**Kick-off: reception robot**

Hotels, clinics and office lobbies ask us for a greeter that welcomes visitors, shows menus and leads them to a room. We will build a skirted reception robot: a friendly standing figure on wheels, with a head, two arms that point the way, and a touch computer on its chest. Plan for 150 a year.

**Use**
- About 1.5 m tall. With arms hanging it stays within 600 x 600 mm, and it turns on the spot.
- At most 50 kg, so that two people can lift it.
- It leads guests at 0.45 m/s or more along magnetic tape already laid on customers' floors, and over 1:12 ramps.
- Arms rise from hanging to level. The head turns at least 25 degrees each way. It carries nothing.
- 24 V supply, 55 W mean draw, 8 hours on a charge. The battery is changed with the robot standing.
- Indoors all year, in dry winter and humid summer air.

**Guests**
- A 30 N touch on the screen must not lift a wheel.
- A guest may pull a hand with 85 N or lean on an upper arm with 250 N. Nothing may break.
- It must stop before it presses on a person it touches.
- One stop button cuts every drive, even if one contact has failed. Staff can then roll the robot away.

**Given**
- Touch computer: 15.6 inch, 390 x 257 x 43 mm, 3.6 kg, 12 V, four M4 threads on a 75 mm square.

**Money and shop**
- Build cost: at most 4,500 euros, including tooling spread over three years.
- We are a small machine builder with a metal and plastics shop. We cannot laminate glass fibre, and each robot is put together by hand by two people.

## Design

**What the figure has to stand**

I start with the forces. A robot of 45 kg weighs 441 N. A 1:12 ramp pulls it back with 441 / 12 = 37 N. The hand hangs about 420 mm below the shoulder, so an 85 N sideways pull bends the shoulder with 85 x 0.42 = 36 N m. A guest leaning on the outside of an upper arm puts 250 N about 235 mm from the middle: 59 N m on whatever carries the shoulders. The arm itself weighs about 1.2 kg. Held level, with its weight at half of 430 mm, it asks 2.5 N m.

**Wheels that keep their grip**

With a driven axle ahead of the middle and one castor behind, three wheels always touch the floor. But the robot then turns about a point off its centre, and with the axle 100 mm forward its back sweeps a radius of 364 mm instead of 264. I put two driven wheels on the middle line and four castors round them.

Six wheels on a rigid frame fail at a ramp. With castor wheels up to 170 mm ahead and behind, the middle of the frame hangs 170 / 12 / 2 = 7 mm above the ramp's foot, and the drive wheels lose the floor. So each gearmotor swings on a bent bracket about a pin 92 mm ahead of the axle, 10 mm up and 10 mm down. A spring sits 154 mm from the pin and presses with 22 N. That gives 22 x 154 / 92 = 37 N at the wheel, and the drive's own weight adds about 38 N. At full drop 57 N a side remains. The ramp's 37 N then asks for a friction of about 0.32, plus the castors' drag, which rubber gives on a dry floor.

A 165 mm wheel at 60 rpm runs at 0.52 m/s. The ramp needs 1.5 N m per wheel against the gearmotor's 7.6. A spring-applied brake gives 3 N m at each wheel, or 73 N in all, and stops the robot on a level floor in about 85 mm if the tyres grip. A stronger brake could lift the rear castors: 73 N at an estimated centre of mass 490 mm up makes 36 N m, and 39 N m holds them down. That is too close for an estimate: the centre of mass has to be worked out and a full stop tested.

The base plate is 8 mm steel. Aluminium would save over 5 kg, but exactly where weight helps the robot to stand.

**A skin that grows**

The body is a closed, undercut figure over 1.1 m tall. An injection mould of that size costs, by my rule of thumb, 200,000 euros or more. Over 450 robots that is 440 euros each for one piece, a tenth of the budget. Formed halves leave a seam to fill by hand on every robot. Rotational moulding gives a seamless shell from a cheap two-part mould, so body, arms and head are rotomoulded. I take PA6, which is stiff and holds paint better than polyethylene. The body has a 5 mm wall.

PA6 takes up water and grows by up to 0.7 %. From skirt to shoulder that is 1,058 x 0.007 = 7 mm. If a mast fixed to the chassis carried the shoulders, their 64 mm flanges would foul the 70 mm openings, which leave 3 mm all round. So I turn it round: the body carries the mast by its chest, and the mast's foot only slides in the deck and base plate. Shoulders and neck rise with the shell. Only the last 165 mm or so, from the chest pad's screws to the collar, still count, and they grow by up to 1.2 mm.

The mast is a 50 x 50 x 2 mm steel tube, welded to an 8 mm head plate. The 59 N m lean stresses the tube to about 11 MPa at its bolt holes. The head plate is small enough for the waist to pass over it, so the shoulder drives and the neck are fitted on the bench.

**The screen and the arms want the same place**

The computer is 390 mm wide and the chest about 330, so it cannot be sunk in. It hangs outside on a pad that leans back 12 degrees, on a 12 mm spacer, with two bolts driven from a hatch in the back. An arm that rose straight ahead would run with its inner side 172 mm from the middle and hit the screen's edge at 195. I toe the shoulders out by 9 degrees, and the arms pass it by about 9 mm.

A bought servo of 5 N m lifts each arm. If the arm hung on the servo's 10 mm shaft, 36 N m would stress that to over 360 MPa. Instead the arm has its own 15 mm steel shaft in two 6002 bearings, 48 mm apart: 108 MPa in the shaft and 36 / 0.048 = 750 N on each bearing. An Oldham coupling passes only torque to the servo. Its spur gears let themselves be turned back when a guest forces the arm, and its encoder reads the output, so there is no clutch and no homing.

The neck carries no gravity torque. A stepper with a 3:1 belt gives 1 N m and turns the head 30 degrees each way. At that range the cables can twist in the hollow spindle, so I save a slip ring.

**The other pieces**

At 150 a year nothing else earns a hard tool. Plates and sheet brackets are laser cut and bent, shafts and housings turned, and the two shoulder blocks milled. Hem and service door are vacuum formed in ABS, and the face mask is printed in nylon powder. Wheels, castors, motors, drivers and battery are bought.

**Stopping, and rolling it away**

The hem hangs on rubber buffers as a bumper. It trips a switch within 3 mm and meets the base plate after about 10. From 0.52 m/s the robot needs 85 mm, so the bumper alone cannot do it. Ultrasonic sensors slow the robot to 0.1 m/s within 500 mm of anything they see; from there it stops in about 5 mm. A raised hand would meet a person before the bumper does, so the controller turns the wheels only while both arms hang.

A flat stop button on the back would be hard to find, and out of reach from the front. So there are two with red mushroom heads of 40 mm, one on the hatch in the back and one on the belly, 765 mm up. Either opens the coil circuits of two relays whose contacts lie in series. A single contact in the button could weld and hold both relays closed, so each button has one contact for each coil, and no single weld holds both relays closed. One path is left: the resistor that charges the wheel drivers at a start bridges the second relay. If a weld holds the first relay closed, it still passes up to 29.4² / (4 x 47) = 4.6 W, and against the brakes' 73 N the robot could creep on at 4.6 / 73 = 0.06 m/s. A release button on the hatch lifts the brakes while it is held. With a flat pack, each brake has a lever, reached through the service door once the battery is out.

**Cables, assembly, service**

The loom climbs the mast and branches at the chest, with loops so that hatch and screen come off. Drives, castors, battery tray and deck go on the base plate first. The finished mast is stood on it in plain sight and plugged in, and the body is lowered over it and bolted from below. The mast is then lifted 5 mm and bolted to the chest through the hatch. Screen, arms, head and face follow. The battery slides out through a door low in the back.

**Check against the brief**

- Height: met, 1,501 mm. Footprint: met, 528 x 484 mm over the hem, and it turns about its middle.
- Mass: 45 kg by estimate, to be confirmed on the scales.
- Speed: met, 0.52 m/s. Ramp: torque and wheel travel met. The front anti-tip foot clears the start of the ramp by only about 2 mm, so this and the grip on wet floors are to be tested.
- Tape: a sensor hangs 19 mm above the floor; to be tested on customers' tape.
- Arms 0 to 90 degrees and head 30 degrees each way: met.
- Running time: 480 Wh / 55 W = 8.7 h for a new pack run flat. The controller shuts down at 22 V, before that point, so the 8 hours are to be tested. The 55 W have still to be added up, and a pack aged to 80 % gives only 7 h, so a larger one must be found. Battery change with the robot standing: met.
- Humid air: gaps sized for 0.7 % growth; to be tested over a season.
- 30 N touch: met on a level floor, by calculation. At the top of the display it makes 34 N m, against (441 - 150) x 0.134 = 39. The margin is small, so it gets a test. Missed facing up a 1:12 ramp, where the slope adds 37 x 0.49 = 18 N m; the wider base must hold that too.
- 85 N and 250 N: shaft (108 of some 245 MPa), bearings (0.75 of 2.85 kN) and mast (11 of 235 MPa) hold by calculation. The chest bracket and the upper arm's wall at the shoulder have still to be worked out. The glued elbow and the plastic chest pad are to be tested.
- Stop before pressing on a person: met at 0.1 m/s on a level floor where the bumper touches first: 3 + 5 = 8 mm of the hem's 10. Down a 1:12 ramp only 73 - 37 = 36 N brakes it, so a slower creep has to be set. A moving arm's servo pushes with up to 6 / 0.42 = 14 N at the hand; the controller must be made to stop it on contact. Missed at full speed if the sensors overlook someone, and wherever a corner of the screen touches first. A safety-rated laser scanner must stop it short of people, at a price and a draw still to be set against the 4,500 euros and the 55 W.
- Stop button with one failed contact: met for a weld, in a button or a relay, that holds the second relay closed. Missed for one that holds the first: shoulders and neck lose their power and the brakes close, but the wheel drivers keep up to 4.6 W through their charging resistor. Rolling away: met.
- Cost: not costed; pieces, work and tooling over 450 robots have to be added up before release. Rotomoulded shells, laser-cut plates and bought drives serve it.

I can't accept these weak spots. Six anti-tip feet catch a heeling robot, but it goes over at about 70 N sideways at shoulder height and, by estimate, 60 N fore and aft. That is 14 to 16 % of its weight, where some standards ask 20. An 85 N pull on a raised hand would overturn it, so the need that nothing may break is missed there. Castors, feet, base and hem must spread towards the allowed 600 mm until it stands 20 %, at least 88 N, from every side. Whether 600 mm and 50 kg allow that is still open, and ramp clearance and wheel travel have to be worked out again. The screen's corners overhang the bumper by up to 30 mm. The wider hem must cover them too. There is no drop sensor, so the robot relies on its tape near stairs. Drop sensors must bring it to a stop before a castor reaches an edge. From full speed they must see it at least 85 mm ahead of the castors, or 170 mm down a 1:12 ramp, plus what it rolls before the brakes close, and their place has to be worked out with the wider hem. The charging resistor can feed the wheel drivers after a stop. A small relay of its own, with its coil in the second relay's stop circuit, must connect it only for a start.

The model that follows has none of these changes yet. All of them hold up its release, because each keeps someone from being hurt.

design.py (build123d, millimetres) builds the pieces and their assembly, and ends with product, the parts list, where each made piece names the folder of its shop programs. Its other words: bodies: what moves as one, the first standing still; joins: how the copies of a body hold; joints: a tree, each at 0 in the pose drawn; stops: copies that meet at the end of a range; couples: gears, screws, belts and cables; rolls: how it runs on the floor; springs: their two ends; cables: drawn only; order: each copy with the way it comes from, and how far; show: about six seconds of the product at work; along: threaded on before the wire is fixed; yearly: how many are made in a year; spec: the ratings, loads, sizes and flows of such a product; drives: what moves each axis; tools: tool points with their payload. Part 1 of 4:

FILE: design.py
"""Skirted reception robot: two driven wheels, two driven shoulders, a driven neck, a touch computer on the chest."""

import functools
import math

from build123d import *

# +x is forward, +y the robot's left, and the origin lies on the floor under the axle.

# ---------------------------------------------------------------- body
# The shell stands on the base and carries the mast by its chest pad; the mast's foot slides in deck and base plate. Shoulders and neck rise with the shell as it swells.
# Its openings are cut in one jig from collar and pad, so only the last 165 count: 0.7% of them is 1.2, in gaps of 3. Each shoulder's flat moves out by 1.1, in a gap of 4.
BODY_WALL = 5
SKIRT_Z, COLLAR_Z = 90, 1245
SKIRT_A, SKIRT_B = 255, 233
# z, back, front, half width, x of the widest line, fullness behind, fullness in front, swell of the chest
BODY_ROWS = [
    (SKIRT_Z, -SKIRT_A, SKIRT_A, SKIRT_B, 0, 2, 2, 0),
    (145, -254, 256, 234, 0, 2, 2, 0),
    (205, -253, 253, 231, -1, 2, 2, 0),
    (280, -243, 240, 222, -2, 2, 2, 0),
    (360, -213, 205, 199, -4, 2, 2, 0),
    (440, -182, 165, 172, -8, 2, 2, 0),
    (520, -161, 133, 153, -14, 2, 2, 0),
    (630, -149, 111, 143, -19, 2, 2, 0),
    (700, -155, 113, 146, -21, 2, 2, 0),
    (765, -164, 118, 151, -23, 2.1, 2.1, 0),
    (810, -159, 113, 147, -23, 2.1, 2.1, 0),
    (850, -144, 97, 135, -23, 2.2, 2.2, 0),
    (876, -128, 82, 123, -22, 2.3, 2.3, 0),
    (895, -121, 77, 118, -22, 2.3, 2.3, 0),
    (930, -121, 77, 119, -22, 2.4, 2.3, 0),
    (965, -123, 84, 123, -22, 2.5, 2.3, 0),
    (995, -127, 93, 129, -22, 2.7, 2.3, 0),
    (1020, -136, 100, 135, -22, 2.9, 2.3, 1),
    (1034, -140, 102, 139, -22, 2.9, 2.3, 12),
    (1050, -141, 103, 144, -22, 2.9, 2.3, 40),
    (1068, -141, 104, 151, -22, 2.8, 2.3, 50),
    (1100, -141, 103, 163, -22, 2.6, 2.3, 43),
    (1145, -141, 97, 171, -22, 2.5, 2.3, 31),
    (1170, -139, 90, 170, -22, 2.5, 2.3, 22),
    (1187, -133, 83, 165, -22, 2.4, 2.2, 10),
    (1201, -120, 78, 149, -21, 2.2, 2.1, 2),
    (1214, -104, 72, 119, -17, 2.1, 2, 0),
    (1227, -84, 62, 84, -11, 2, 2, 0),
    (1236, -66, 53, 60, -6, 2, 2, 0),
    (1244, -56, 48, 52, -4, 2, 2, 0),
    (1258, -55, 47, 51, -4, 2, 2, 0),
]
SWELL_FULL, SWELL_END = 0.3, 0.9  # shares of the half width between which the swell fades
PAD_X, PAD_Z, SCREEN_LEAN = 127, 1109, 12
BACK_X, BACK_FROM_Z = -128, 960
SHOULDER_X, SHOULDER_Y, SHOULDER_Z = -36, 158, 1148  # the middle of the left shoulder's flat
SHOULDER_TOE = 9  # the arms swing outward by this, to pass the screen
NECK_X = -4
HATCH_Z, HATCH_W, HATCH_H, HATCH_R, HATCH_T = 1099, 172, 160, 28, 3
HATCH_HOLE_D, HATCH_SCREW_W, HATCH_SCREW_H = 132, 156, 70
ACCESS_D, ACCESS_W = 16, 138  # two holes under the hatch, in line with the shoulders' cross screws
STOP_AT, STOP_D, SWITCH_AT, RELEASE_AT, PANEL_D = (0, 12), 22, (50, 16), (-50, 16), 16  # on the hatch, to the right and up
STOP_HEAD = (40, 12, 24)  # the mushroom head: diameter, from and to
FRONT_STOP_AT, STOP_SEAT = (765, 30), (36, 2)  # the second stop button, on the belly: height, degrees from the front; its flat: diameter, depth
# The service door lies low on the middle of the back. Battery, main fuse and controller are reached through it with the robot on its wheels
DOOR_Z, DOOR, DOOR_T, DOOR_PLAY = 178, (134, 170, 20), 2, 0.1  # width, height, corner
DOORWAY_Z, DOORWAY, DOORWAY_DEPTH = 175, (102, 150, 12), 22
DOOR_SCREW_ZS, DOOR_SCREW_ANGLE = (125, 230), 15  # to each side of the back's middle
SOCKET_Z = 145  # the charging socket, in the door
SONAR_AT = {"low": (205, 0), "middle": (630, 0), "high": (765, 0), "rear": (630, 180)}  # ultrasonic sensors: height, degrees from the front
SOCKET_GRIP, PANEL_PLAY = 2.22, 0.3  # its nut bears by its corners on the curved wall
FLANGE_W, FLANGE_COVE, SHOULDER_HOLE_D, NECK_HOLE_D = 26, 4, 70, 80

# ---------------------------------------------------------------- hem
GROOVE_H, GROOVE_DEPTH = 10, 1.5
HEM_TOP_Z = SKIRT_Z - GROOVE_H
# The hem is the bumper, and stands 8 proud of the skirt all round (7 at the door). It hangs on four rubber buffers, trips one of four switches within 3, and meets the base plate after 10.
# Within 500 of anything that the ultrasonic sensors see, and in reverse, the robot creeps at 0.1 m/s and stops in 5; from full speed the bumper only cuts the drives
HEM_A, HEM_B = SKIRT_A + 9, SKIRT_B + 9
HEM_Z, HEM_WALL, HEM_PLAY = 24, 3, 1
BUFFER_D, BUFFERS, BUFFER_THREAD = 20, (208, 360), 8
BUMPER_ANGLES, BUMPER_IN = {"front": 0, "left": 106, "rear": 180, "right": 254}, 14  # inward from the skirt's outline
BUMPER, BUMPER_LEVER, BUMPER_SCREWS = (16, 28, 10), 18.3, 22
HEM_ROWS = [(HEM_Z - 2, 16), (HEM_Z, 10), (27, 6.5), (35, 3.5), (50, 2), (HEM_TOP_Z, 0), (HEM_TOP_Z + 15, -1)]  # z, set back from the hem's outline

# ---------------------------------------------------------------- arms: x forward, y outward from the arm's flat, z from the shoulder axis
ARM_WALL, ELBOW_WALL, FOREARM_WALL, ARM_GAP = 5, 2.5, 4, 4
ELBOW_TOP, ELBOW_BOTTOM, ELBOW_Y = -131, -163, 41
# z, half depth, inner side, outer side, fullness
UPPER_ARM_ROWS = [(-142, 33, 19, 63, 2.3), (ELBOW_TOP, 42, 12, 70, 2.3), (-118, 47, 8, 72, 2.3), (-88, 51, 0, 72, 2.3), (-48, 56, -14, 69, 2.3), (-4, 57, -28, 63, 2.3),
                  (22, 54, -31, 55, 2.2), (40, 44, -27, 43, 2.1), (52, 29, -17, 29, 2), (57, 14, -6, 16, 2), (58, 4, 2, 8, 2)]
ELBOW_ROWS = [(ELBOW_BOTTOM, 38, 15, 67, 2.3), (-147, 42, 12, 70, 2.3), (ELBOW_TOP, 41, 13, 69, 2.3)]
FOREARM_ROWS = [(-437, 3, 47, 49, 2), (-435, 11, 42, 54, 2), (-428, 19, 37, 59, 2), (-414, 26, 33, 63, 2), (-380, 35, 27, 68, 2.1), (-350, 39, 23, 71, 2.2), (-341, 39, 23, 71, 2.2),
                (-335, 38, 24, 70, 2.2), (-328, 41, 21, 72, 2.2), (-298, 44, 17, 75, 2.3), (-250, 48, 12, 77, 2.3), (-200, 47, 10, 75, 2.3), (-174, 43, 11, 72, 2.3), (ELBOW_BOTTOM, 39, 14, 68, 2.3), (-153, 32, 20, 62, 2.3)]
ELBOW_SLOT_L, ELBOW_SLOT_W, ELBOW_SPIGOT, ELBOW_PLAY = 64, 36, 10, 0.25

# ---------------------------------------------------------------- head: x forward and z up from its centre
HEAD_X, HEAD_Z = -1, 1369
HEAD_A, HEAD_R = 138, 132
HEAD_WALL = 3
HEAD_FLOOR_Z = COLLAR_Z + 3
FACE_X, CHIN_Z, CHIN_LEAN = 96, -24, 14
POD_R, POD_Z, POD_BLEND = 17, 99, 5
EAR_RISE, EAR_BACK, EAR_SEAT = 12, 4, 124.5
EAR_D, EAR_H, EAR_BEAD, GRILLE_D, GRILLE_T = 84, 5.5, 2.5, 77, 0.6
GRILLE_HOLE, GRILLE_PITCH = 1.3, 2.6
VISOR_APEX, VISOR_R, VISOR_CROWN, VISOR_Z, VISOR_T = 141, 138, 280, 12, 2
# The shield's edge from its crest down one side to its point: degrees round the head, z, width of the bevel.
VISOR_EDGE = [(0, 54, 11), (19, 53, 10), (36, 49, 7), (48, 41, 6), (54, 27, 7), (51, 7, 6), (44, -19, 5), (32, -40, 6), (17, -53, 8), (0, -58, 8)]
PIP_D, PIP_H, PIP_ANGLE = 4, 1.5, 37  # the small stud on the brow
RIM_W, RIM_PROUD, RIM_LEDGE, GLUE_LINE = 2.8, 0.6, 3, 0.1
MASK_WALL, MASK_WINDOW, MASK_WINDOW_Z = 2.5, (132, 78), 3
FACE_HOLE_D, FACE_HOLE_Z, FACE_HOLE_DEPTH = 168, -6, 22
TAB_W, TAB_T, LUG_T, TAB_PLAY, TAB_CATCH, TAB_REACH, RELEASE_X = 12, 1.6, 4.5, 0.25, 1.8, 0.4, 85  # the barbs still catch when the head has swollen
TAB_ANGLES, LUG_ANGLES = (90, 270), range(0, 360, 60)
CAMERA_D, CAMERA_Z, MIC_D, MIC_Z, MIC_X = 12, 104, 10, -76, 101
SPEAKER_HOLE_D, SPEAKER_PCD, SPEAKER_RIM_T = 52, 64, 4

# ---------------------------------------------------------------- touch computer: x up the screen, z out of the chest pad
SPACER_W, SPACER_H, SPACER_T = 120, 108, 12
SCREEN_STEPS = [(180, 312, 26), (243, 376, 10)]  # height, width and depth of the back's steps
SCREEN_BEVEL = (13, 10)  # the flanks of the first step: depth, width
SCREEN_SLOTS, SCREEN_SLOT_PITCH, SCREEN_SLOT_Z = 5, 14, 15  # on top; the lamp stands in the left one
SCREEN_VENT_AT, SCREEN_VENT, SCREEN_VENT_PITCH, SCREEN_VENT_D = (-105, 152), (3, 9), 5, 2.5  # in the back's lower corners: rows, holes in a row
SCREEN_H, SCREEN_W, SCREEN_RIM_T, SCREEN_CORNER = 257, 390, 7, 9
SCREEN_CASE_SCREWS = (100, 352)
VESA, SCREEN_CABLE_D = 75, 48  # VESA MIS-D 75, four M4
# The spacer is screwed to the computer first. Their screw heads hang in the pad, and two bolts from the hatch draw it tight
PEG_HOLE_D, PAD_SCREWS, PAD_SCREW_ROOM, SCREEN_BOLT_Y = 7.5, (44, 72), 11, 39
SCREEN_PLUG, SCREEN_PLUGS, SCREEN_SOCKET, SCREEN_SOCKET_GRIP = (8, 14, 22), (18, 20), 7, 0.04

# ---------------------------------------------------------------- stock and fasteners
PLATE_T, SHEET_T, THIN_T = 6, 3, 2
CLEAR = {3: 3.4, 4: 4.5, 5: 5.5, 6: 6.6, 8: 9}  # ISO 273 medium
PITCH = {3: 0.5, 4: 0.7, 5: 0.8, 6: 1, 8: 1.25}
SUNK = {3: 6.72, 4: 8.96, 5: 11.2}  # ISO 10642 heads
CHEST_NUT, TRAY_NUT = (6, 8.7, 11, 4), (5, 6.4, 8.7, 2)  # clinch nuts: thread, shank, body, height
FLANGE_NUT = (8, 14, 1.5)  # knurled barrel, flange and its thickness
LEAD, SEAT_PRESS, SEAT_SLIP = 0.5, 0.02, 0.02  # lead-in chamfer; bearings are pressed into their bores, and slide onto their shafts
MAGNET_D, MAGNET_H, MAGNET_POCKET = 5, 2, (5.1, 2.2)

# ---------------------------------------------------------------- base
BASE_Z, BASE_T, BASE_SET_BACK = HEM_TOP_Z, 8, 5  # the top of the base plate, on which the skirt stands
UNDER_Z = BASE_Z - BASE_T
DROP = UNDER_Z - HEM_Z - HEM_WALL  # hem and tape sensor hang so far under it
HEM_OPENING, HEM_NOTCH, CASTOR_WELL_D = (222, 186), (160, 412), 100
WHEEL_D, WHEEL_W, TRACK = 165, 30, 360
AXLE_Z = WHEEL_D / 2
WHEEL_BORE, WHEEL_WEB, WHEEL_PCD = 25, 6, 44
GEAR_FACE_Y, GEAR_SIZE, GEAR_L, MOTOR_L, GEAR_PCD, GEAR_PILOT_D = 154, 80, 44, 60, 94, 34  # 80 mm gearhead face
BRAKE_D, BRAKE_L, BRAKE_LEVER = 37, 26, (30, 12, 4)
AXLE_D, AXLE_SHOULDER, KEY_W, KEYWAY_TO = 15, 7, 5, 9.8  # DIN 6885 key 5 x 5
AXLE_SHOULDER_D, HUB_WASHER = 20, (6.4, 20, 0, 3)  # the hub is clamped between the shaft's shoulder and a thick end washer
HUB_END = TRACK / 2 - GEAR_FACE_Y + WHEEL_WEB / 2  # from the gearhead's face
HUB_BOSS_D, HUB_FLANGE_D, HUB_FLANGE_T = 30, 60, 8
# Four rigid castors carry the robot. Each drive swings on its bracket, 10 down and 10 up, and presses its wheel on the floor with 75 N (57 right down, 93 right up).
# The foot of a 1:12 ramp takes 7 of the drop, and its crest 7 of the rise.
MOTOR_BRACKET_T, MOTOR_BRACKET_X, MOTOR_BRACKET_Z, MOTOR_BRACKET_W, MOTOR_BRACKET_H, MOTOR_FOOT_L = 4, 14, 34, 184, 96, 40
PIVOT_X, PIVOT_Z, PIVOT_D, PIVOT_FLANGE_D, PIVOT_FLANGE_T, PIVOT_PLAY = 92, 56, 12, 26, 6, 0.5
PIVOT_BLOCK, PIVOT_BUSH, PIVOT_SCREWS = (30, 35, 43), (14, 12, 20, 1), (24, 28)  # the bush: outside, length, flange and its thickness
SPRING_X, SPRING_Y, SPRING_D, SPRING_WIRE, SPRING_COILS, SPRING_FREE = -62, 134, 23.5, 1.4, 5.5, 68  # 0.66 N/mm, 22 N as fitted
SPRING_Z = MOTOR_BRACKET_Z + MOTOR_BRACKET_T
SPRING_POST_D, SPRING_STEM_D, SPRING_POST_H, SPRING_STEM_H = 20, 8, 16, 60  # its shoulder ends the rise, the washer on its stem the drop
SPRING_POST_THREADS, STEM_SLOT_X, STEM_SLOT, STOP_WASHER = (4, 5), -63, (16, 11), (4.3, 20, 0, 1.5)
WINDOW_R, WHEEL_NOTCH_R = 4, 9  # corners in the base plate; in ring and skirt
DRIVE_WINDOWS = [(-90, 90, 151, 200), (-84, 112, 151, 162), (-48, 46, 46, 170), (-26, 24, 20, 70)]  # x and y from and to: wheel, bracket, motor, brake
CASTOR_X, CASTOR_Y, CASTOR_H, CASTOR_D, CASTOR_TRAIL, CASTOR_HOLES = 152, 120, UNDER_Z, 50, 18, 38  # as far out as they can swivel inside the hem
# Six anti-tip feet hang 10 above the floor, and catch the robot when it heels by 5 to 8 degrees. The stems of those at the sides are the groove ring's pilots.
SIDE_FOOT_ANGLES, SIDE_FOOT_IN, END_FOOT_X, FOOT_Z = (82, 98), 17, 215, 10
FOOT_D, FOOT_T, FOOT_L, FOOT_WELL_D = 25, 6, 78, 28
SHELL_BOLT_ANGLES, SHELL_BOLT_IN, SHELL_BOLT_HOLE = range(30, 360, 60), 17, 9  # inward from the skirt's outline
SHELL_BOLT_SLIDE = 3  # slots in the base plate, which point at its middle, centre the skirt and let it grow
SHELL_WASHER = (6.4, 17, 0, 3)  # DIN 7349
# The battery lies on a tray above the base plate and slides out through the door; its fuse and plug face the door, and two screws hold its ear.
BATTERY_X, BATTERY_Z, BATTERY, BATTERY_PLAY = -113, 104, (170, 96, 92), 1
BATTERY_EAR, BATTERY_SCREW_W = (16, 48, 3), 28
TRAY_X, TRAY_W, TRAY_L, TRAY_SPAN, TRAY_SCREWS = -137, 156, 94, 56, (80, 130)
STRAP_X, STRAP_W, STRAP_L, STRAP_SCREWS = -148, 40, 141, (125, 22)
BATTERY_PAD, BATTERY_PAD_GAP = (36, 84, 3), 2  # foam, squeezed by a third
BATTERY_FUSE, BATTERY_PLUG, BATTERY_FITTINGS_X = (18, 30, 20), (8, 16, 24), -71
TAPE_X, TAPE_SENSOR, TAPE_SCREWS_Y, TAPE_CABLE_Y, TAPE_POST_THREAD = 105, (20, 150, 8), 132, -30, 7
BUSH_D, BUSHES = 10, [(170, -30), (-104, 140), (-200, 70), (-104, -140)]  # for the cables under the plate
DECK_Z, DECK, POSTS, POST_D, POST_THREAD = 200, (250, 280), (224, 172), 12, 12
DECK_TOP = DECK_Z + SHEET_T
GROMMET_D, GROMMETS = 20, [(-10, 58), (-10, -58)]
# Units on the deck: centre, then length, width and height of the case. Each has an ear at both ends.
UNITS = {"Wheel driver": ([(0, 108), (0, -108)], (68, 55, 24)), "Converter": ([(88, 52)], (52, 56, 22)), "Amplifier": ([(88, -56)], (52, 44, 18)),
         "Terminal block": ([(28, 56)], (26, 44, 20)), "Fuse block": ([(-84, 114)], (56, 40, 24)), "Relay": ([(-84, -114), (84, -114)], (50, 34, 32)),
         "Precharge resistor": ([(27, -56)], (26, 16, 14))}
UNIT_EAR, UNIT_EAR_T = 10, 3
BOARD_T, CONTROLLER_X, CONTROLLER, CONTROLLER_HOLES, CONTROLLER_LIFT = 1.6, -72, (90, 120), (78, 108), 8
# The controller's sockets: ways, place on the board, turn. No two have as many ways, so each plug fits its own socket only.
SOCKETS = {"brakes": (3, 38, 0, 90), "power": (5, -22, 52, 0), "tape": (6, 14, -52, 0), "relays": (7, -18, -52, 0), "bumpers": (8, -38, -34, 90), "shell": (13, -38, 22, 90),
           "wheels": (10, 14, 52, 0), "upper drives": (12, 38, 28, 90), "upper signals": (16, 38, -29, 90)}
FACE_WAYS = 4
WAY_WORDS = {3: "Three", 4: "Four", 5: "Five", 6: "Six", 7: "Seven", 8: "Eight", 10: "Ten", 12: "Twelve", 13: "Thirteen", 16: "Sixteen"}
PLUG_PITCH, PLUG_W, PLUG_H = 2.5, 5.75, 9.8  # JST XH

# ---------------------------------------------------------------- mast and chest
MAST_X, MAST, MAST_WALL, MAST_CORNER, MAST_ACCESS_D = 35, 50, 2, 4, 14
MAST_FOOT, MAST_FOOT_Z = 58, 240
# The chassis is the mast's datum: the guide pin stands in the deck's bush and in the base plate, and the key pin in a slot of the deck sets the shoulders square.
# The mast rests on the guide pin's shoulder while the body is lowered over it, and is then lifted by 5 to its chest bolts. It can rise by 12 more.
GUIDE_D, GUIDE_BUSH, GUIDE_LIFT = 20, (23, 11, 30, 1.5), 5
GUIDE_SPIGOT_D, GUIDE_SPIGOT_L, GUIDE_HOLE_D, GUIDE_CONE, GUIDE_TIP_D, GUIDE_LEAD = 12, 30, 13, 6, 6, 2
KEY_PIN, KEY_PIN_X, KEY_SLOT = (12, 60), 100, (18, 12.3)
MAST_TOP_Z, HEAD_PLATE_T = 1184, 8
HEAD_PLATE_Z = MAST_TOP_Z + HEAD_PLATE_T  # top of the mast's head plate
HEAD_PLATE_EDGE = [(MAST_X + MAST / 2, 32), (34, 68), (8, 96), (-58, 88), (-62, 40), (-96, 34)]
CHEST_BOLT_Z, CHEST_BOLT_Y, CHEST_T, CHEST_BRACKET_W, CHEST_WEB = 1070, 18, 4, 96, (48, 42)  # the web: below and above the pad's middle
CHEST_BOLT_HOLE = 8  # the shoulders are centred in their openings before the bolts are tightened
TIE_ZS, LOOM_Y = (480, 720, 900), 29

# ---------------------------------------------------------------- shoulder drives: depths inward from the body's flat
CHEEK_OUT, CHEEK_IN, CHEEK_W, CHEEK_DROP = 60, 100, 65, 44  # the block's two faced cheeks, its width, and its depth under the axis
CHEEK_FLOOR, CHEEK_THREAD, CROSS_ACCESS_D, SET_ACCESS_D, SERVO_SCREW_ROOM = 5, 14, 12, 6, 8
CHEEK_SCREWS = [(-(CHEEK_OUT + CHEEK_IN) / 2, s * 24) for s in (1, -1)]
# The servo's spur gears give way to a guest who forces the arm, and its encoder reads the output all round: it needs no clutch, stop or homing.
SERVO, SERVO_TOP, SERVO_SCREWS, SERVO_PILOT_D = (66, 40, 46), 16, [(x, s * 14) for x in (-10, 30) for s in (1, -1)], 14
SERVO_SHAFT_D, SERVO_SHAFT_L, SERVO_FLAT, SERVO_COLLAR = 10, 13, 4, (12, 5.5)  # the shaft's shoulder: diameter, height
ARM_BEARING = (15, 32, 9, 20.4)  # 6002: bore, outside, width, over the inner ring
HOUSING_D, HOUSING_FLANGE_D, HOUSING_FLANGE_T, HOUSING_PCD, HOUSING_SPIGOT, HOUSING_END = 42, 64, 6, 54, 6, 9
ARM_FLANGE_D, ARM_FLANGE_T, ARM_PCD, ARM_PILOT_D, ARM_SHOULDER_D = 64, 6, 50, 20, 19
ARM_PLATE_D, ARM_PLATE_T, ARM_PLATE_TONGUE, ARM_PLATE_PCD = 62, 6, (16, 70), 44  # a gripper holds the tongue while two sunk screws fix the plate for good
# An Oldham coupling joins servo and arm: two clawed hubs and an acetal disc, which float 0.5 sideways and 0.5 endways. Each hub seats on a shoulder of its shaft.
STUB_D, STUB_END, END_PLAY = 12, 80, 0.2
COUPLING_D, COUPLING_L, COUPLING_NOSE, CLAW_W, CLAW_H, CLAW_BORE = 26, 14, 2, 6, 5, 18
DISC_D, DISC_T, DISC_FLOAT, NOTCH_PLAY, NOTCH_FROM, NOTCH_R = 30, 5, 0.5, 0.05, 5.5, 2.5
COUPLING_SET_SCREW, CROSS_SCREW = 90.5, 73.7  # the cross screw points straight back at the hatch while the arm hangs
FELT_D, FELT_T, FELT_WIPE = 82, 1.5, 0.2  # its bore wipes the rim of the arm's flange, and its face stays clear of the arm

# ---------------------------------------------------------------- neck
NECK_BEARING = (25, 37, 7, 28.8)  # 6805
BRIDGE_T, BRIDGE_H, BRIDGE_W, BRIDGE_SPAN, BRIDGE_L, BRIDGE_SCREWS = 4, 24, 70, 77, 130, (112, 44)
NECK_SEAT_Z = HEAD_PLATE_Z + BRIDGE_H
NECK_HOUSING_D, NECK_BOSS_D, NECK_LEDGE, NECK_TOP, NECK_SPIGOT, NECK_HOUSING_PCD = 66, 43, 12, 22, 4, 54
SPINDLE_BORE, SPINDLE_FLANGE_D, SPINDLE_FLANGE_T, SPINDLE_SHOULDER_D, SPINDLE_FLAT = 19, 66, 6, 28.5, 12
SPINDLE_TOP = -1  # the flange's face, under the head's floor: the hub's nose stands on it, and the shell hangs clear on the hub
SPIGOT_D, SPIGOT_H, SPIGOT_SCREW_Z = 30, 56, 46  # the head's hub slips over it; their cross screw is driven through the face
HALL, HALL_EAR_T, HALL_SCREWS = (12, 10, 10), 3, 19
STOP_PIN, STOP_PIN_PRESS, STOP_PIN_ANGLE = (6, 18), 0.02, 120  # a head that is forced round stops at 46 degrees, on the heads of the housing's screws
PULLEY_Z, PULLEY_HUB, BELT_W, BELT_T, BELT_PITCH = HEAD_PLATE_Z + 1, 7, 6, 0.8, 2  # GT2
NECK_TEETH, PINION_TEETH, BELT_CENTRES = 60, 20, 70.9  # a belt of 224
STEPPER_X = NECK_X - BELT_CENTRES
STEPPER, STEPPER_L, STEPPER_SCREWS, STEPPER_PILOT_D, STEPPER_SHAFT_D, STEPPER_SLIDE = 42, 60, 31, 22, 5, 5  # NEMA 17
STEPPER_PLATE_W, STEPPER_PLATE_SCREWS, STEPPER_NOTCH = 68, [(0, 27), (0, -27)], (48, 40)

# ---------------------------------------------------------------- inside the head
FRAME_W, FRAME_BACK, FRAME_FRONT, FRAME_H, FRAME_WINDOW = 60, -34, 38, 146, (32, 30, 95)  # the window: width, from and to
HEAD_HUB_D, HEAD_HUB_FLANGE_T, HEAD_HUB_NOSE_D = 44, 8, 36
INLINE_PLUG, INLINE_PLUGS = (10, 24, 7), [(s * 23, z) for z in (-70, -34) for s in (1, -1)]  # both speakers, camera, microphone; from the face board's middle
FACE_BOARD, FACE_BOARD_HOLES, FACE_BOARD_Z, FACE_PLUG_Y, PILLAR_L = (120, 72), (40, 32), 122, -28, 45

# ================================================================ places
UP = (Align.CENTER, Align.CENTER, Align.MIN)
DOWN = (Align.CENTER, Align.CENTER, Align.MAX)
SIDES = (1, -1)  # left, right
FAR = 600


def sin(degrees):
    return math.sin(math.radians(degrees))


def cos(degrees):
    return math.cos(math.radians(degrees))


def corners(x, y):
    """Four points, x and y apart."""
    return [(i * x / 2, j * y / 2) for i in SIDES for j in SIDES]


def circle_of(d, count, first=0):
    return [(d / 2 * cos(first + 360 * k / count), d / 2 * sin(first + 360 * k / count)) for k in range(count)]


PAD = Plane((PAD_X, 0, PAD_Z), x_dir=(-sin(SCREEN_LEAN), 0, cos(SCREEN_LEAN)), z_dir=(cos(SCREEN_LEAN), 0, sin(SCREEN_LEAN)))
BACK = Plane((BACK_X, 0, HATCH_Z), x_dir=(0, -1, 0), z_dir=(-1, 0, 0))
# On the shoulder's flat: z outward along the axis, x down.
SHOULDERS = [Plane((SHOULDER_X, s * SHOULDER_Y, SHOULDER_Z), x_dir=(0, 0, -1), z_dir=(-sin(SHOULDER_TOE), s * cos(SHOULDER_TOE), 0)) for s in SIDES]
ARM_FLAT = Plane((0, 0, 0), x_dir=(0, 0, -1), z_dir=(0, 1, 0))
ARMS = [Location(p.offset(ARM_GAP)) * Location(ARM_FLAT).inverse() for p in SHOULDERS]
HEAD = Pos(HEAD_X, 0, HEAD_Z)
HEAD_FLOOR = Plane((NECK_X - HEAD_X, 0, HEAD_FLOOR_Z - HEAD_Z))
FACE = Plane.YZ.offset(FACE_X)
CHIN = Plane((FACE_X, 0, CHIN_Z), x_dir=(0, 1, 0), z_dir=(cos(CHIN_LEAN), 0, -sin(CHIN_LEAN)))
EARS = [Plane((0, 0, 0), x_dir=(cos(EAR_BACK), s * sin(EAR_BACK), 0), z_dir=(-sin(EAR_BACK) * cos(EAR_RISE), s * cos(EAR_BACK) * cos(EAR_RISE), sin(EAR_RISE))).offset(EAR_SEAT) for s in SIDES]


def inside_skirt(angle, inward):
    """A point in plan, so far inside the skirt's outline."""
    p = Vector(SKIRT_A * cos(angle), SKIRT_B * sin(angle)) - Vector(cos(angle) / SKIRT_A, sin(angle) / SKIRT_B).normalized() * inward
    return p.X, p.Y


def facing_out(angle, inward, z):
    """A place so far inside the skirt's outline, with its x square to the outline."""
    return Pos(*inside_skirt(angle, inward), z) * Rot(0, 0, math.degrees(math.atan2(sin(angle) / SKIRT_B, cos(angle) / SKIRT_A)))


def places(frame, points, z=0, under=False):
    """Places at points of a frame, z above it; under turns them upside down."""
    frame = Location(frame) if isinstance(frame, Plane) else frame
    return [frame * Pos(x, y, z) * Rot(180 * under, 0, 0) for x, y in points]


def spots(frames, points):
    """Where points of these frames lie in plan."""
    return [tuple(p.position)[:2] for frame in frames for p in places(frame, points)]


CENTRE = [(0, 0)]
SHELL_BOLTS = [inside_skirt(a, SHELL_BOLT_IN) for a in SHELL_BOLT_ANGLES]
GEAR_FACES = [Plane((0, s * GEAR_FACE_Y, AXLE_Z), x_dir=(0, 0, 1), z_dir=(0, s, 0)) for s in SIDES]
MOTOR_BRACKETS = [Pos(MOTOR_BRACKET_X, s * GEAR_FACE_Y, MOTOR_BRACKET_Z) * Rot(0, 0, 90 * s) for s in SIDES]
PIVOTS = [Plane((PIVOT_X, s * GEAR_FACE_Y, PIVOT_Z), x_dir=(0, 0, 1), z_dir=(0, s, 0)) for s in SIDES]
BLOCK_FROM = -PIVOT_FLANGE_T - PIVOT_BUSH[3]
BLOCK_TO = BLOCK_FROM - PIVOT_BLOCK[2]
BLOCK_TOP = Plane((UNDER_Z - PIVOT_Z, 0, (BLOCK_FROM + BLOCK_TO) / 2), x_dir=(0, 1, 0), z_dir=(1, 0, 0))
BLOCK_TOPS = [Location(p) * Location(BLOCK_TOP) for p in PIVOTS]
SPRINGS = [Pos(SPRING_X, s * SPRING_Y, SPRING_Z) for s in SIDES]
CASTORS = [Pos(x, y, 0) for x, y in corners(2 * CASTOR_X, 2 * CASTOR_Y)]
BUMPERS = [facing_out(a, BUMPER_IN, UNDER_Z) for a in BUMPER_ANGLES.values()]
SIDE_FEET = [inside_skirt(s * a, SIDE_FOOT_IN) for a in SIDE_FOOT_ANGLES for s in SIDES]
FEET = SIDE_FEET + [(s * END_FOOT_X, 0) for s in SIDES]
BUMPER_HOLES = [(0, s * BUMPER_SCREWS / 2) for s in SIDES]
BATTERY_AT = Pos(BATTERY_X, 0, BATTERY_Z)
BATTERY_FITTINGS = [(BATTERY_FITTINGS_X, s * BATTERY[1] / 4) for s in SIDES]  # plug, fuse holder
BATTERY_EAR_X = -(BATTERY[0] + BATTERY_EAR[0]) / 2
BATTERY_SCREWS = [(BATTERY_EAR_X, s * BATTERY_SCREW_W / 2) for s in SIDES]
TRAY = Pos(TRAY_X, 0, BASE_Z) * Rot(0, 0, 90)
STRAP = Pos(STRAP_X, 0, BASE_Z) * Rot(0, 0, 90)
TAPE_SCREWS = [(TAPE_X, s * TAPE_SCREWS_Y / 2) for s in SIDES]
UNIT_SCREWS = [(x + s * (size[0] + UNIT_EAR) / 2, y) for centres, size in UNITS.values() for x, y in centres for s in SIDES]
CONTROLLER_AT = Pos(CONTROLLER_X, 0, DECK_TOP + CONTROLLER_LIFT)
PLUGS = {name: CONTROLLER_AT * Pos(x, y, BOARD_T) * Rot(0, 0, turn) for name, (ways, x, y, turn) in SOCKETS.items()}
SKIRT_BACK = Plane.YZ.offset(-SKIRT_A)
MAST_BACK = Plane((MAST_X - MAST / 2, 0, CHEST_BOLT_Z), x_dir=(0, -1, 0), z_dir=(-1, 0, 0))
CHEST_BOLTS = [(s * CHEST_BOLT_Y / 2, 0) for s in SIDES]
SCREEN_BOLTS = [(0, s * SCREEN_BOLT_Y) for s in SIDES]
CHEEKS = [Location(Plane(p.origin, x_dir=p.z_dir, z_dir=(0, 0, 1))) for p in SHOULDERS]  # x outward, z up
CHEEK_TOP = MAST_TOP_Z - SHOULDER_Z
HALL_EARS = [(s * HALL_SCREWS / 2, 0) for s in SIDES]
HALL_AT = Pos(NECK_X + NECK_HOUSING_PCD / 2, 0, NECK_SEAT_Z + NECK_LEDGE) * Rot(0, 0, 90)
NECK_BRIDGE = Pos(NECK_X, 0, HEAD_PLATE_Z) * Rot(0, 0, 90)
NECK_SEAT = Pos(NECK_X, 0, NECK_SEAT_Z)
NECK_TOP_AT = Pos(NECK_X, 0, HEAD_FLOOR_Z)
NECK_HOUSING_SCREWS, STOP_PIN_AT = circle_of(NECK_HOUSING_PCD, 3, 180), circle_of(NECK_HOUSING_PCD, 1, STOP_PIN_ANGLE)
STEPPER_PLATE_AT = Pos(STEPPER_X, 0, MAST_TOP_Z - THIN_T)
HEAD_FRAME = NECK_TOP_AT * Pos(0, 0, HEAD_WALL)
FRAME_FACE = Plane((FRAME_FRONT, 0, FACE_BOARD_Z), x_dir=(0, 1, 0), z_dir=(1, 0, 0))
FACE_BOARD_AT = HEAD_FRAME * Location(FRAME_FACE) * Pos(0, 0, PILLAR_L)
FACE_PLUG = FACE_BOARD_AT * Pos(0, FACE_PLUG_Y) * Rot(180, 0, 0)


def radial(angle, r, z):
    """At r from the z axis, with its own z pointing away from it."""
    return Rot(0, 0, angle) * Pos(r, 0, z) * Rot(0, 90, 0)


# Centre lines of the bent strips, as seen along their bends.
def hat(length, span, height, t):
    return [(-length / 2, t / 2), (-span / 2, t / 2), (-span / 2, height - t / 2), (span / 2, height - t / 2), (span / 2, t / 2), (length / 2, t / 2)]


def on_pad(up):
    p = PAD.from_local_coords((up, 0, -BODY_WALL - CHEST_T / 2))
    return p.X, p.Z - PAD_Z


def at_chest_foot(up):
    """Where a line square to the pad meets the chest bracket's foot."""
    x, z = on_pad(up)
    return CHEST_FOOT_X, z - (x - CHEST_FOOT_X) * sin(SCREEN_LEAN) / cos(SCREEN_LEAN)


MOTOR_BRACKET_LINE = [(-MOTOR_FOOT_L, MOTOR_BRACKET_T / 2), (MOTOR_BRACKET_T / 2, MOTOR_BRACKET_T / 2), (MOTOR_BRACKET_T / 2, MOTOR_BRACKET_H)]
BATTERY_SPAN = BATTERY[1] + BATTERY_PLAY + THIN_T
TRAY_LINE = hat(TRAY_L, TRAY_SPAN, BATTERY_Z - BASE_Z, THIN_T)
STRAP_LINE = hat(STRAP_L, BATTERY_SPAN, BATTERY_Z + BATTERY[2] + BATTERY_PAD_GAP + THIN_T - BASE_Z, THIN_T)
CHEST_FOOT_X = MAST_X + (MAST + CHEST_T) / 2
CHEST_LINE = [(CHEST_FOOT_X, CHEST_BOLT_Z + 13 - PAD_Z), at_chest_foot(-CHEST_WEB[0]), on_pad(-CHEST_WEB[0]), on_pad(CHEST_WEB[1])]
BRIDGE_LINE = hat(BRIDGE_L, BRIDGE_SPAN, BRIDGE_H, BRIDGE_T)
FRAME_LINE = [(FRAME_BACK, THIN_T / 2), (FRAME_FRONT - THIN_T / 2, THIN_T / 2), (FRAME_FRONT - THIN_T / 2, FRAME_H)]

# The turned pieces, outside and in: where they begin, then (diameter, z at which it ends) for each step.
HUB_WEB = HUB_END - WHEEL_WEB
HUB_OUT = (AXLE_SHOULDER, [(HUB_BOSS_D, HUB_WEB - HUB_FLANGE_T), (HUB_FLANGE_D, HUB_WEB), (WHEEL_BORE - 0.1, HUB_END)])
HUB_IN = (AXLE_SHOULDER, [(AXLE_D, HUB_END)])
POST_OUT = (0, [(POST_D, DECK_Z - BASE_Z)])
PIVOT_END = BLOCK_TO - PIVOT_BUSH[3] - PIVOT_PLAY
PIVOT_OUT = (PIVOT_END, [(PIVOT_D - 0.05, -PIVOT_FLANGE_T), (PIVOT_FLANGE_D, 0), (PIVOT_D - 0.1, MOTOR_BRACKET_T - 0.5)])
SPRING_POST_OUT = (0, [(SPRING_POST_D, SPRING_POST_H), (SPRING_STEM_D, SPRING_STEM_H)])
GUIDE_STEP = MAST_FOOT_Z + PLATE_T - BASE_Z - GUIDE_LIFT
GUIDE_L = GUIDE_STEP + GUIDE_SPIGOT_L
GUIDE_EDGE = [(GUIDE_TIP_D / 2, -GUIDE_L), (GUIDE_SPIGOT_D / 2, GUIDE_CONE - GUIDE_L), (GUIDE_SPIGOT_D / 2, -GUIDE_STEP), (GUIDE_D / 2 - GUIDE_LEAD, -GUIDE_STEP), (GUIDE_D / 2, GUIDE_LEAD - GUIDE_STEP), (GUIDE_D / 2, 0)]
HOUSING_L = CHEEK_OUT - HOUSING_END
HOUSING_OUT = (-HOUSING_SPIGOT, [(HOUSING_D, 0), (HOUSING_FLANGE_D, HOUSING_FLANGE_T), (HOUSING_D, HOUSING_L)])
HOUSING_IN = (-HOUSING_SPIGOT, [(ARM_BEARING[1] - SEAT_PRESS, ARM_BEARING[2] - HOUSING_SPIGOT), (ARM_BEARING[1] - 4, HOUSING_L - ARM_BEARING[2]), (ARM_BEARING[1] - SEAT_PRESS, HOUSING_L)])
BEARING_IN = CHEEK_OUT + HOUSING_SPIGOT  # the inner bearing's face, on which the coupling bears when the arm is pulled
COUPLING_FROM = BEARING_IN + END_PLAY
COUPLING_TO = COUPLING_FROM + COUPLING_L
DISC_TO = COUPLING_TO + DISC_FLOAT + DISC_T
SERVO_HUB_FROM, SERVO_HUB_TO = DISC_TO + DISC_FLOAT, CHEEK_IN - SERVO_COLLAR[1]
SHAFT_OUT = (-STUB_END, [(STUB_D - 0.03, -COUPLING_FROM), (ARM_BEARING[0] - SEAT_SLIP, -HOUSING_END), (ARM_SHOULDER_D, ARM_GAP - ARM_FLANGE_T), (ARM_FLANGE_D, ARM_GAP), (ARM_PILOT_D - 0.3, ARM_GAP + ARM_WALL + 4)])
COUPLING_OUT = (-COUPLING_TO - CLAW_H, [(COUPLING_D, -COUPLING_FROM - COUPLING_NOSE), (ARM_SHOULDER_D, -COUPLING_FROM)])
COUPLING_IN = (-COUPLING_TO - CLAW_H, [(CLAW_BORE, -COUPLING_TO), (STUB_D + 0.03, -COUPLING_FROM)])
SERVO_HUB_OUT = (-SERVO_HUB_TO, [(COUPLING_D, CLAW_H - SERVO_HUB_FROM)])
SERVO_HUB_IN = (-SERVO_HUB_TO, [(SERVO_SHAFT_D + 0.03, -SERVO_HUB_FROM), (CLAW_BORE, CLAW_H - SERVO_HUB_FROM)])
NECK_HOUSING_OUT = (-NECK_SPIGOT, [(NECK_BOSS_D, 0), (NECK_HOUSING_D, NECK_LEDGE), (NECK_BOSS_D, NECK_TOP)])
NECK_HOUSING_IN = (-NECK_SPIGOT, [(NECK_BEARING[1] - SEAT_PRESS, NECK_BEARING[2] - NECK_SPIGOT), (NECK_BEARING[1] - 3, NECK_TOP - NECK_BEARING[2]), (NECK_BEARING[1] - SEAT_PRESS, NECK_TOP)])
SPINDLE_END, SPINDLE_UNDER = PULLEY_Z - HEAD_FLOOR_Z, SPINDLE_TOP - SPINDLE_FLANGE_T
SPINDLE_OUT = (SPINDLE_END, [(NECK_BEARING[0] - SEAT_SLIP, NECK_SEAT_Z + NECK_TOP - HEAD_FLOOR_Z), (SPINDLE_SHOULDER_D, SPINDLE_UNDER), (SPINDLE_FLANGE_D, SPINDLE_TOP), (SPIGOT_D - 0.06, SPIGOT_H)])
HEAD_HUB_Z = HEAD_WALL + THIN_T
HEAD_HUB_OUT = (SPINDLE_TOP, [(HEAD_HUB_NOSE_D, HEAD_HUB_Z), (SPINDLE_FLANGE_D, HEAD_HUB_Z + HEAD_HUB_FLANGE_T), (HEAD_HUB_D, SPIGOT_H)])
HEAD_HUB_IN = (SPINDLE_TOP, [(SPIGOT_D, SPIGOT_H)])
EAR_FLOOR = EAR_H - 1
EAR_OUT = (0.5 - HEAD_WALL, [(SPEAKER_HOLE_D - 0.4, 0), (EAR_D, EAR_H)])
EAR_IN = (0.5 - HEAD_WALL, [(SPEAKER_HOLE_D - 4, EAR_FLOOR), (GRILLE_D + 0.3, EAR_H)])


# ================================================================ sculpted skins
def blend(rows, parts):
    """Each step between two rows cut into parts, on curves that pass through the rows and never overshoot them."""
    steps = [math.hypot(b[0] - a[0], max(abs(v - u) for u, v in zip(a[1:], b[1:]))) for a, b in zip(rows, rows[1:])]
    rates = [[(v - u) / h for u, v in zip(a, b)] for a, b, h in zip(rows, rows[1:], steps)]
    slopes = [rates[0], *([2 * p * q / (p + q) if p * q > 0 else 0 for p, q in zip(a, b)] for a, b in zip(rates, rates[1:])), rates[-1]]
    out = []
    for k, h in enumerate(steps):
        for t in (i / parts for i in range(parts)):
            out.append([(1 + 2 * t) * (1 - t) ** 2 * a + t * (1 - t) ** 2 * h * p + t * t * (3 - 2 * t) * b + t * t * (t - 1) * h * q for a, b, p, q in zip(rows[k], rows[k + 1], slopes[k], slopes[k + 1])])
    return out + [list(rows[-1])]


def oval(angle, fullness):
    """A point of the unit oval: fullness 2 is a circle, more is squarer."""
    r = (abs(cos(angle)) ** fullness + abs(sin(angle)) ** fullness) ** (-1 / fullness)
    return r * cos(angle), r * sin(angle)


def body_point(angle, z, back, front, half, mid, full_back, full_front, swell):
    u, v = oval(angle, full_front if cos(angle) > 0 else full_back)
    fade = min(max((abs(v) - SWELL_FULL) / (SWELL_END - SWELL_FULL), 0), 1)
    x = mid + u * (front - mid) + swell * (1 + cos(180 * fade)) / 2 if u > 0 else mid + u * (mid - back)
    return Vector(x, v * half, z)


def body_ring(*row, count=56):
    return [body_point(180 + 360 * k / count, *row) for k in range(count)]


BODY_SECTIONS = blend(BODY_ROWS, 3)
BODY_RINGS = [body_ring(*row) for row in BODY_SECTIONS]


def skin_place(z, angle, lift=0):
    """On the body's section that is nearest to a height, so many degrees round from the front, with z square to the skin."""
    k = min(range(len(BODY_SECTIONS)), key=lambda i: abs(BODY_SECTIONS[i][0] - z))
    below, here, above = (body_point(angle, *row) for row in BODY_SECTIONS[k - 1:k + 2])
    rise = (here - below).normalized() + (above - here).normalized()
    along = body_point(angle + 1, *BODY_SECTIONS[k]) - body_point(angle - 1, *BODY_SECTIONS[k])
    return Plane(here, x_dir=rise, z_dir=along.cross(rise)).offset(lift)


SONARS = {name: skin_place(z, angle, 4 * GLUE_LINE) for name, (z, angle) in SONAR_AT.items()}
FRONT_STOP = skin_place(*FRONT_STOP_AT, -STOP_SEAT[1])
SOCKET = skin_place(SOCKET_Z, 180, DOOR_PLAY + DOOR_T)
DOOR_SCREWS = [skin_place(z, 180 + s * DOOR_SCREW_ANGLE) for z in DOOR_SCREW_ZS for s in SIDES]


def arm_ring(z, half, inner, outer, fullness, count=24):
    return [Vector(u * half, (inner + outer + v * (outer - inner)) / 2, z) for u, v in (oval(270 + 360 * k / count, fullness) for k in range(count))]


def closed(points):
    return Edge.make_spline(points, periodic=True, parameters=list(range(len(points) + 1)))


def skin(rings, wall=0):
    """A smooth solid through level rings of points; with a wall, the room that lies so far under its surface."""
    if wall:
        last, inner = len(rings) - 1, []
        for k, ring in enumerate(rings):
            below, above = rings[max(k - 1, 0)], rings[min(k + 1, last)]
            normals = []
            for i, p in enumerate(ring):
                rise = sum((v.normalized() for v in (p - below[i], above[i] - p) if v.length), Vector())
                normals.append((ring[(i + 1) % len(ring)] - ring[i - 1]).cross(rise).normalized())
            points = [p - n * wall for p, n in zip(ring, normals)]
            if k in (0, last):
                level = ring[0].Z + wall if k == 0 else sum(p.Z for p in points) / len(points)
                points = [Vector(p.X, p.Y, level) for p in points]
            inner.append(points)
        rings = inner
    return Solid.make_loft([Wire([closed(ring)]) for ring in rings])


def shave(plane, wall=0, length=2 * FAR, width=2 * FAR):
    """Takes off the piece under way all that lies beyond the plane, or beyond a wall's depth under it."""
    with Locations(plane.offset(-wall)):
        Box(length, width, 80, align=UP, mode=Mode.SUBTRACT)

def floor_at(z):
    return Plane((0, 0, z), x_dir=(1, 0, 0), z_dir=(0, 0, -1))


@functools.cache
def body_form(wall=0):
    with BuildPart() as form:
        add(skin(BODY_RINGS, wall))
        if wall:
            fillet(form.faces().sort_by(Axis.Z)[0].edges(), FLANGE_COVE)
        shave(Plane.XY.offset(COLLAR_Z), wall)
        shave(PAD, wall, 260, 300)
        shave(BACK, wall, 300, 2 * (HATCH_Z - BACK_FROM_Z))
        for flat in SHOULDERS:
            shave(flat, wall, 240, 240)
        holes(STOP_SEAT[0], CENTRE, FRONT_STOP.offset(10 - wall), 10)  # the flat for the stop button on the belly
    return form.part


@functools.cache
def upper_arm_form(wall=0):
    with BuildPart() as form:
        add(skin([arm_ring(*row) for row in blend(UPPER_ARM_ROWS, 3)], wall))
        shave(floor_at(ELBOW_TOP), wall)
        shave(Plane.XZ, wall)
    return form.part


@functools.cache
def forearm_form(wall=0):
    with BuildPart() as form:
        add(skin([arm_ring(*row) for row in blend(FOREARM_ROWS, 3)], wall))
        shave(Plane.XY.offset(ELBOW_BOTTOM), wall)
    return form.part


@functools.cache
def skull(wall=0):
    """The head's ellipsoid."""
    with BuildPart() as form:
        with BuildSketch(Plane.XZ):
            Ellipse(HEAD_A - wall, HEAD_R - wall)
            split(bisect_by=Plane.XZ, keep=Keep.TOP)
        revolve(axis=Axis.X)
    return form.part


@functools.cache
def head_form(wall=0):
    with BuildPart() as form:
        add(skull(wall))
        with Locations(Location(Plane.YZ) * Pos(0, POD_Z)):
            Cylinder(POD_R - wall, HEAD_A, align=UP)  # the camera's pod on the brow
        fillet(form.edges().filter_by(GeomType.BSPLINE), POD_BLEND + wall)
        for flat in (FACE, CHIN, floor_at(HEAD_FLOOR.origin.Z), *EARS):
            shave(flat, wall)
    return form.part


@functools.cache
def hem_form(wall=0):
    rings = [body_ring(z, back - HEM_A, HEM_A - back, HEM_B - back, 0, 2, 2, 0, count=32) for z, back in blend(HEM_ROWS, 2)]
    with BuildPart() as form:
        add(skin(rings, wall))
        shave(floor_at(HEM_Z), wall)
    return form.part


def on_visor(angle, z, lift=0):
    """A point of the visor's barrel, so far above it."""
    r = VISOR_R - VISOR_CROWN + math.sqrt((VISOR_CROWN + lift) ** 2 - (z - VISOR_Z) ** 2)
    return Vector(VISOR_APEX - VISOR_R + r * cos(angle), r * sin(angle), z)


def under_visor(angle, z, depth):
    """The point so far under the head's surface that lies behind that point of the visor."""
    p = on_visor(angle, z)
    share = math.sqrt((1 - (z / (HEAD_R - depth)) ** 2) / ((p.X / (HEAD_A - depth)) ** 2 + (p.Y / (HEAD_R - depth)) ** 2))
    return Vector(p.X * share, p.Y * share, z)


@functools.cache
def visor_barrel(lift=0):
    with BuildPart() as form:
        with BuildSketch(Plane.XZ):
            with BuildLine():
                low, mid, high = ((on_visor(180, z, lift).X, z) for z in (-80, VISOR_Z, 80))
                ThreePointArc(low, mid, high)
                Polyline(high, (VISOR_APEX - VISOR_R, high[1]), (VISOR_APEX - VISOR_R, low[1]), low)
            make_face()
        revolve(axis=Axis((VISOR_APEX - VISOR_R, 0, 0), (0, 0, 1)))
    return form.part


def shield_edge(grow=0, bevel=0):
    """The shield's edge all round as (degrees, z), moved outward by grow and by so many times its bevel."""
    rows = VISOR_EDGE + [(-a, z, b) for a, z, b in VISOR_EDGE[-2:0:-1]]
    rows = blend([rows[-1], *rows, rows[0], rows[1]], 3)[3:-4]
    per_degree, out = math.radians(VISOR_R), []
    for k, (a, z, b) in enumerate(rows):
        before, after = rows[k - 1], rows[(k + 1) % len(rows)]
        way = Vector(before[1] - after[1], (after[0] - before[0]) * per_degree).normalized() * (grow + bevel * b)
        out.append((a + way.X / per_degree, z + way.Y))
    return out


def shield_front(grow=0):
    """The visor's outline seen from the front, moved outward by grow."""
    flat = [Vector(p.Y, p.Z) for p in (on_visor(a, z) for a, z in shield_edge())]
    ways = [flat[(k + 1) % len(flat)] - flat[k - 1] for k in range(len(flat))]
    return [p + Vector(-w.Y, w.X).normalized() * grow for p, w in zip(flat, ways)]


def onto_visor(p, lift):
    """The point of the visor's barrel that lies straight ahead of p."""
    r = on_visor(0, p.Y, lift).X - (VISOR_APEX - VISOR_R)
    return Vector(VISOR_APEX - VISOR_R + math.sqrt(r * r - p.X * p.X), p.X, p.Y)


# ================================================================ features
def holes(d, points, frame=Plane.XY, depth=None):
    """Holes along the frame's z in the piece under way: through all, or so deep below the frame."""
    with Locations(*places(frame, points)):
        Cylinder(d / 2, depth or 2 * FAR, align=DOWN if depth else (Align.CENTER,) * 3, mode=Mode.SUBTRACT)


def pierce(d, points, frame, reach=8):
    """Holes through the one wall that lies at the frame."""
    with Locations(*places(frame, points)):
        Cylinder(d / 2, 2 * reach, mode=Mode.SUBTRACT)


def sunk(d, points, frame, depth):
    """Countersunk clearance holes for screws of size d, so deep below the frame."""
    holes(CLEAR[d], points, frame, depth)
    with Locations(*places(frame, points)):
        Cone(d / 2, SUNK[d] / 2, (SUNK[d] - d) / 2, align=DOWN, mode=Mode.SUBTRACT)


def blind_threads(d, points, frame, depth=POST_THREAD):
    holes(d, points, frame, depth)
    holes(d - PITCH[d], points, frame, depth + 3)


def steps(profile, inside=False, lead=LEAD):
    """The (r, z) corners of a stepped outside or bore, with a chamfer on each standing edge."""
    z, rows = profile
    points, way = [], -1 if inside else 1
    for k, (d, end) in enumerate(rows):
        r = d / 2
        first, last = (not 0 <= i < len(rows) or way * (d - rows[i][0]) > 0 for i in (k - 1, k + 1))
        points += [(r - way * lead, z), (r, z + lead)] if first else [(r, z)]
        points += [(r, end - lead), (r - way * lead, end)] if last else [(r, end)]
        z = end
    return points


def turn(outside, inside=None, lead=LEAD):
    """Revolves a stepped piece about z."""
    edge = steps(outside, lead=lead)
    bore = steps(inside, True, lead) if inside else [(0, edge[0][1]), (0, edge[-1][1])]
    revolve(Plane.XZ * Face(Wire.make_polygon(edge + bore[::-1])), Axis.Z)


def fold(line, t, width, corner=5):
    """A strip of sheet along a centre line in XZ, bent at an inside radius of t, with rounded ends."""
    points = [Vector(x, 0, z) for x, z in line]
    ways = [(b - a).normalized() for a, b in zip(points, points[1:])]
    normals = [Vector(-w.Z, 0, w.X) for w in ways]
    mitres = [normals[0], *((a + b) / (1 + a.dot(b)) for a, b in zip(normals, normals[1:])), normals[-1]]
    side = Face(Wire.make_polygon([p + m * t / 2 for p, m in zip(points, mitres)] + [p - m * t / 2 for p, m in zip(points, mitres)][::-1]))
    for k in range(1, len(points) - 1):
        hollow = math.copysign(1, ways[k].dot(normals[k - 1]))
        for way, r in ((hollow, t), (-hollow, 2 * t)):
            side = side.fillet_2d(r, [side.vertices().sort_by_distance(points[k] + mitres[k] * way * t / 2)[0]])
    strip = extrude(side, width / 2, dir=(0, 1, 0), both=True)
    if corner:
        fillet([strip.edges().sort_by_distance(p + Vector(0, s * width / 2, 0))[0] for p in (points[0], points[-1]) for s in SIDES], corner)


def drum(d, z0, z1, at=CENTRE, mode=Mode.ADD):
    with Locations(*places(Plane.XY, at, z0)):
        Cylinder(d / 2, z1 - z0, align=UP, mode=mode)


def block(length, width, z0, z1, r=0, at=(0, 0), mode=Mode.ADD):
    """A box on the z axis with upright edges of radius r."""
    with BuildSketch(mode=Mode.PRIVATE) as plan:
        RectangleRounded(length, width, r) if r else Rectangle(length, width)
    extrude(Pos(*at, z0) * plan.sketch, z1 - z0, mode=mode)


def hexagon(across, z0, z1, mode=Mode.ADD):
    with BuildSketch(mode=Mode.PRIVATE) as plan:
        RegularPolygon(across / 2, 6, major_radius=False)
    extrude(Pos(0, 0, z0) * plan.sketch, z1 - z0, mode=mode)


def flat(r, z0, z1):
    """A flat on the +x side of a shaft, r from its axis."""
    block(10, 40, z0, z1, at=(r + 5, 0), mode=Mode.SUBTRACT)


def claws(z0, z1, turned=0):
    """Cuts a rim away between two heights, but for two claws on the x axis, or on an axis turned from it."""
    for s in SIDES:
        with Locations(Rot(0, 0, turned) * Pos(0, s * (CLAW_W + COUPLING_D) / 2, z0)):
            Box(2 * COUPLING_D, COUPLING_D, z1 - z0, align=UP, mode=Mode.SUBTRACT)


def drive_windows(rows, corner):
    """The windows in which the drives swing, on both sides."""
    with BuildSketch(mode=Mode.PRIVATE) as windows:
        for x0, x1, y0, y1 in rows:
            with Locations(*[((x0 + x1) / 2, s * (y0 + y1) / 2) for s in SIDES]):
                RectangleRounded(x1 - x0, y1 - y0, corner)
    return windows.sketch


def floor_opening(inward):
    """The opening of the skirt's flange and of the ring under it."""
    with BuildSketch(mode=Mode.PRIVATE) as opening:
        Ellipse(SKIRT_A - inward, SKIRT_B - inward)
        add(drive_windows(DRIVE_WINDOWS[:1], WHEEL_NOTCH_R))
    return opening.sketch


def door_outline(z, size):
    with BuildSketch(mode=Mode.PRIVATE) as outline:
        with Locations((0, z)):
            RectangleRounded(*size)
    return SKIRT_BACK * outline.sketch


# ================================================================ shells
def make_body():
    with BuildPart() as body:
        add(body_form())
        add(body_form(BODY_WALL), mode=Mode.SUBTRACT)
        extrude(Pos(0, 0, SKIRT_Z) * floor_opening(FLANGE_W), BODY_WALL + 2, both=True, mode=Mode.SUBTRACT)
        extrude(door_outline(DOORWAY_Z, DOORWAY), DOORWAY_DEPTH, dir=(1, 0, 0), mode=Mode.SUBTRACT)
        for d, points, frame in BODY_HOLES:
            pierce(d, points, frame)
    return body.part


BODY_HOLES = [
    (FLANGE_NUT[0], SHELL_BOLTS, floor_at(SKIRT_Z)),
    (NECK_HOLE_D, CENTRE, Plane((NECK_X, 0, COLLAR_Z))),
    (HATCH_HOLE_D, CENTRE, BACK),
    (ACCESS_D, [(s * ACCESS_W / 2, SHOULDER_Z - HATCH_Z) for s in SIDES], BACK),
    (5, corners(HATCH_SCREW_W, HATCH_SCREW_H), BACK),  # M4 heat-set inserts
    *[(5, CENTRE, place) for place in DOOR_SCREWS],
    (PEG_HOLE_D, corners(VESA, VESA), PAD),
    (CLEAR[5], corners(*PAD_SCREWS), PAD),
    (CLEAR[6], SCREEN_BOLTS, PAD),
    (SCREEN_CABLE_D, CENTRE, PAD),
    *[(SHOULDER_HOLE_D, CENTRE, side) for side in SHOULDERS],
    *[(PANEL_D + PANEL_PLAY, CENTRE, place) for place in SONARS.values()],
    (STOP_D + PANEL_PLAY, CENTRE, FRONT_STOP),
]


@functools.cache
def skirt_form(lift):
    """The skirt to well above the door, grown by so much."""
    return skin([ring for ring in BODY_RINGS if ring[0].Z <= DOOR_Z + DOOR[1]], -lift)


# The screws' holes are wide, since the shell swells.
DOOR_HOLES = [(PANEL_D + PANEL_PLAY, CENTRE, SOCKET), *[(CLEAR[5], CENTRE, place.offset(DOOR_PLAY + DOOR_T)) for place in DOOR_SCREWS]]


def make_service_door():
    with BuildPart() as door:
        extrude(door_outline(DOOR_Z, DOOR), DOOR[0] / 2, both=True)
        add(skirt_form(DOOR_PLAY + DOOR_T), mode=Mode.INTERSECT)
        add(skirt_form(DOOR_PLAY), mode=Mode.SUBTRACT)
        for d, points, frame in DOOR_HOLES:
            pierce(d, points, frame)
    return door.part
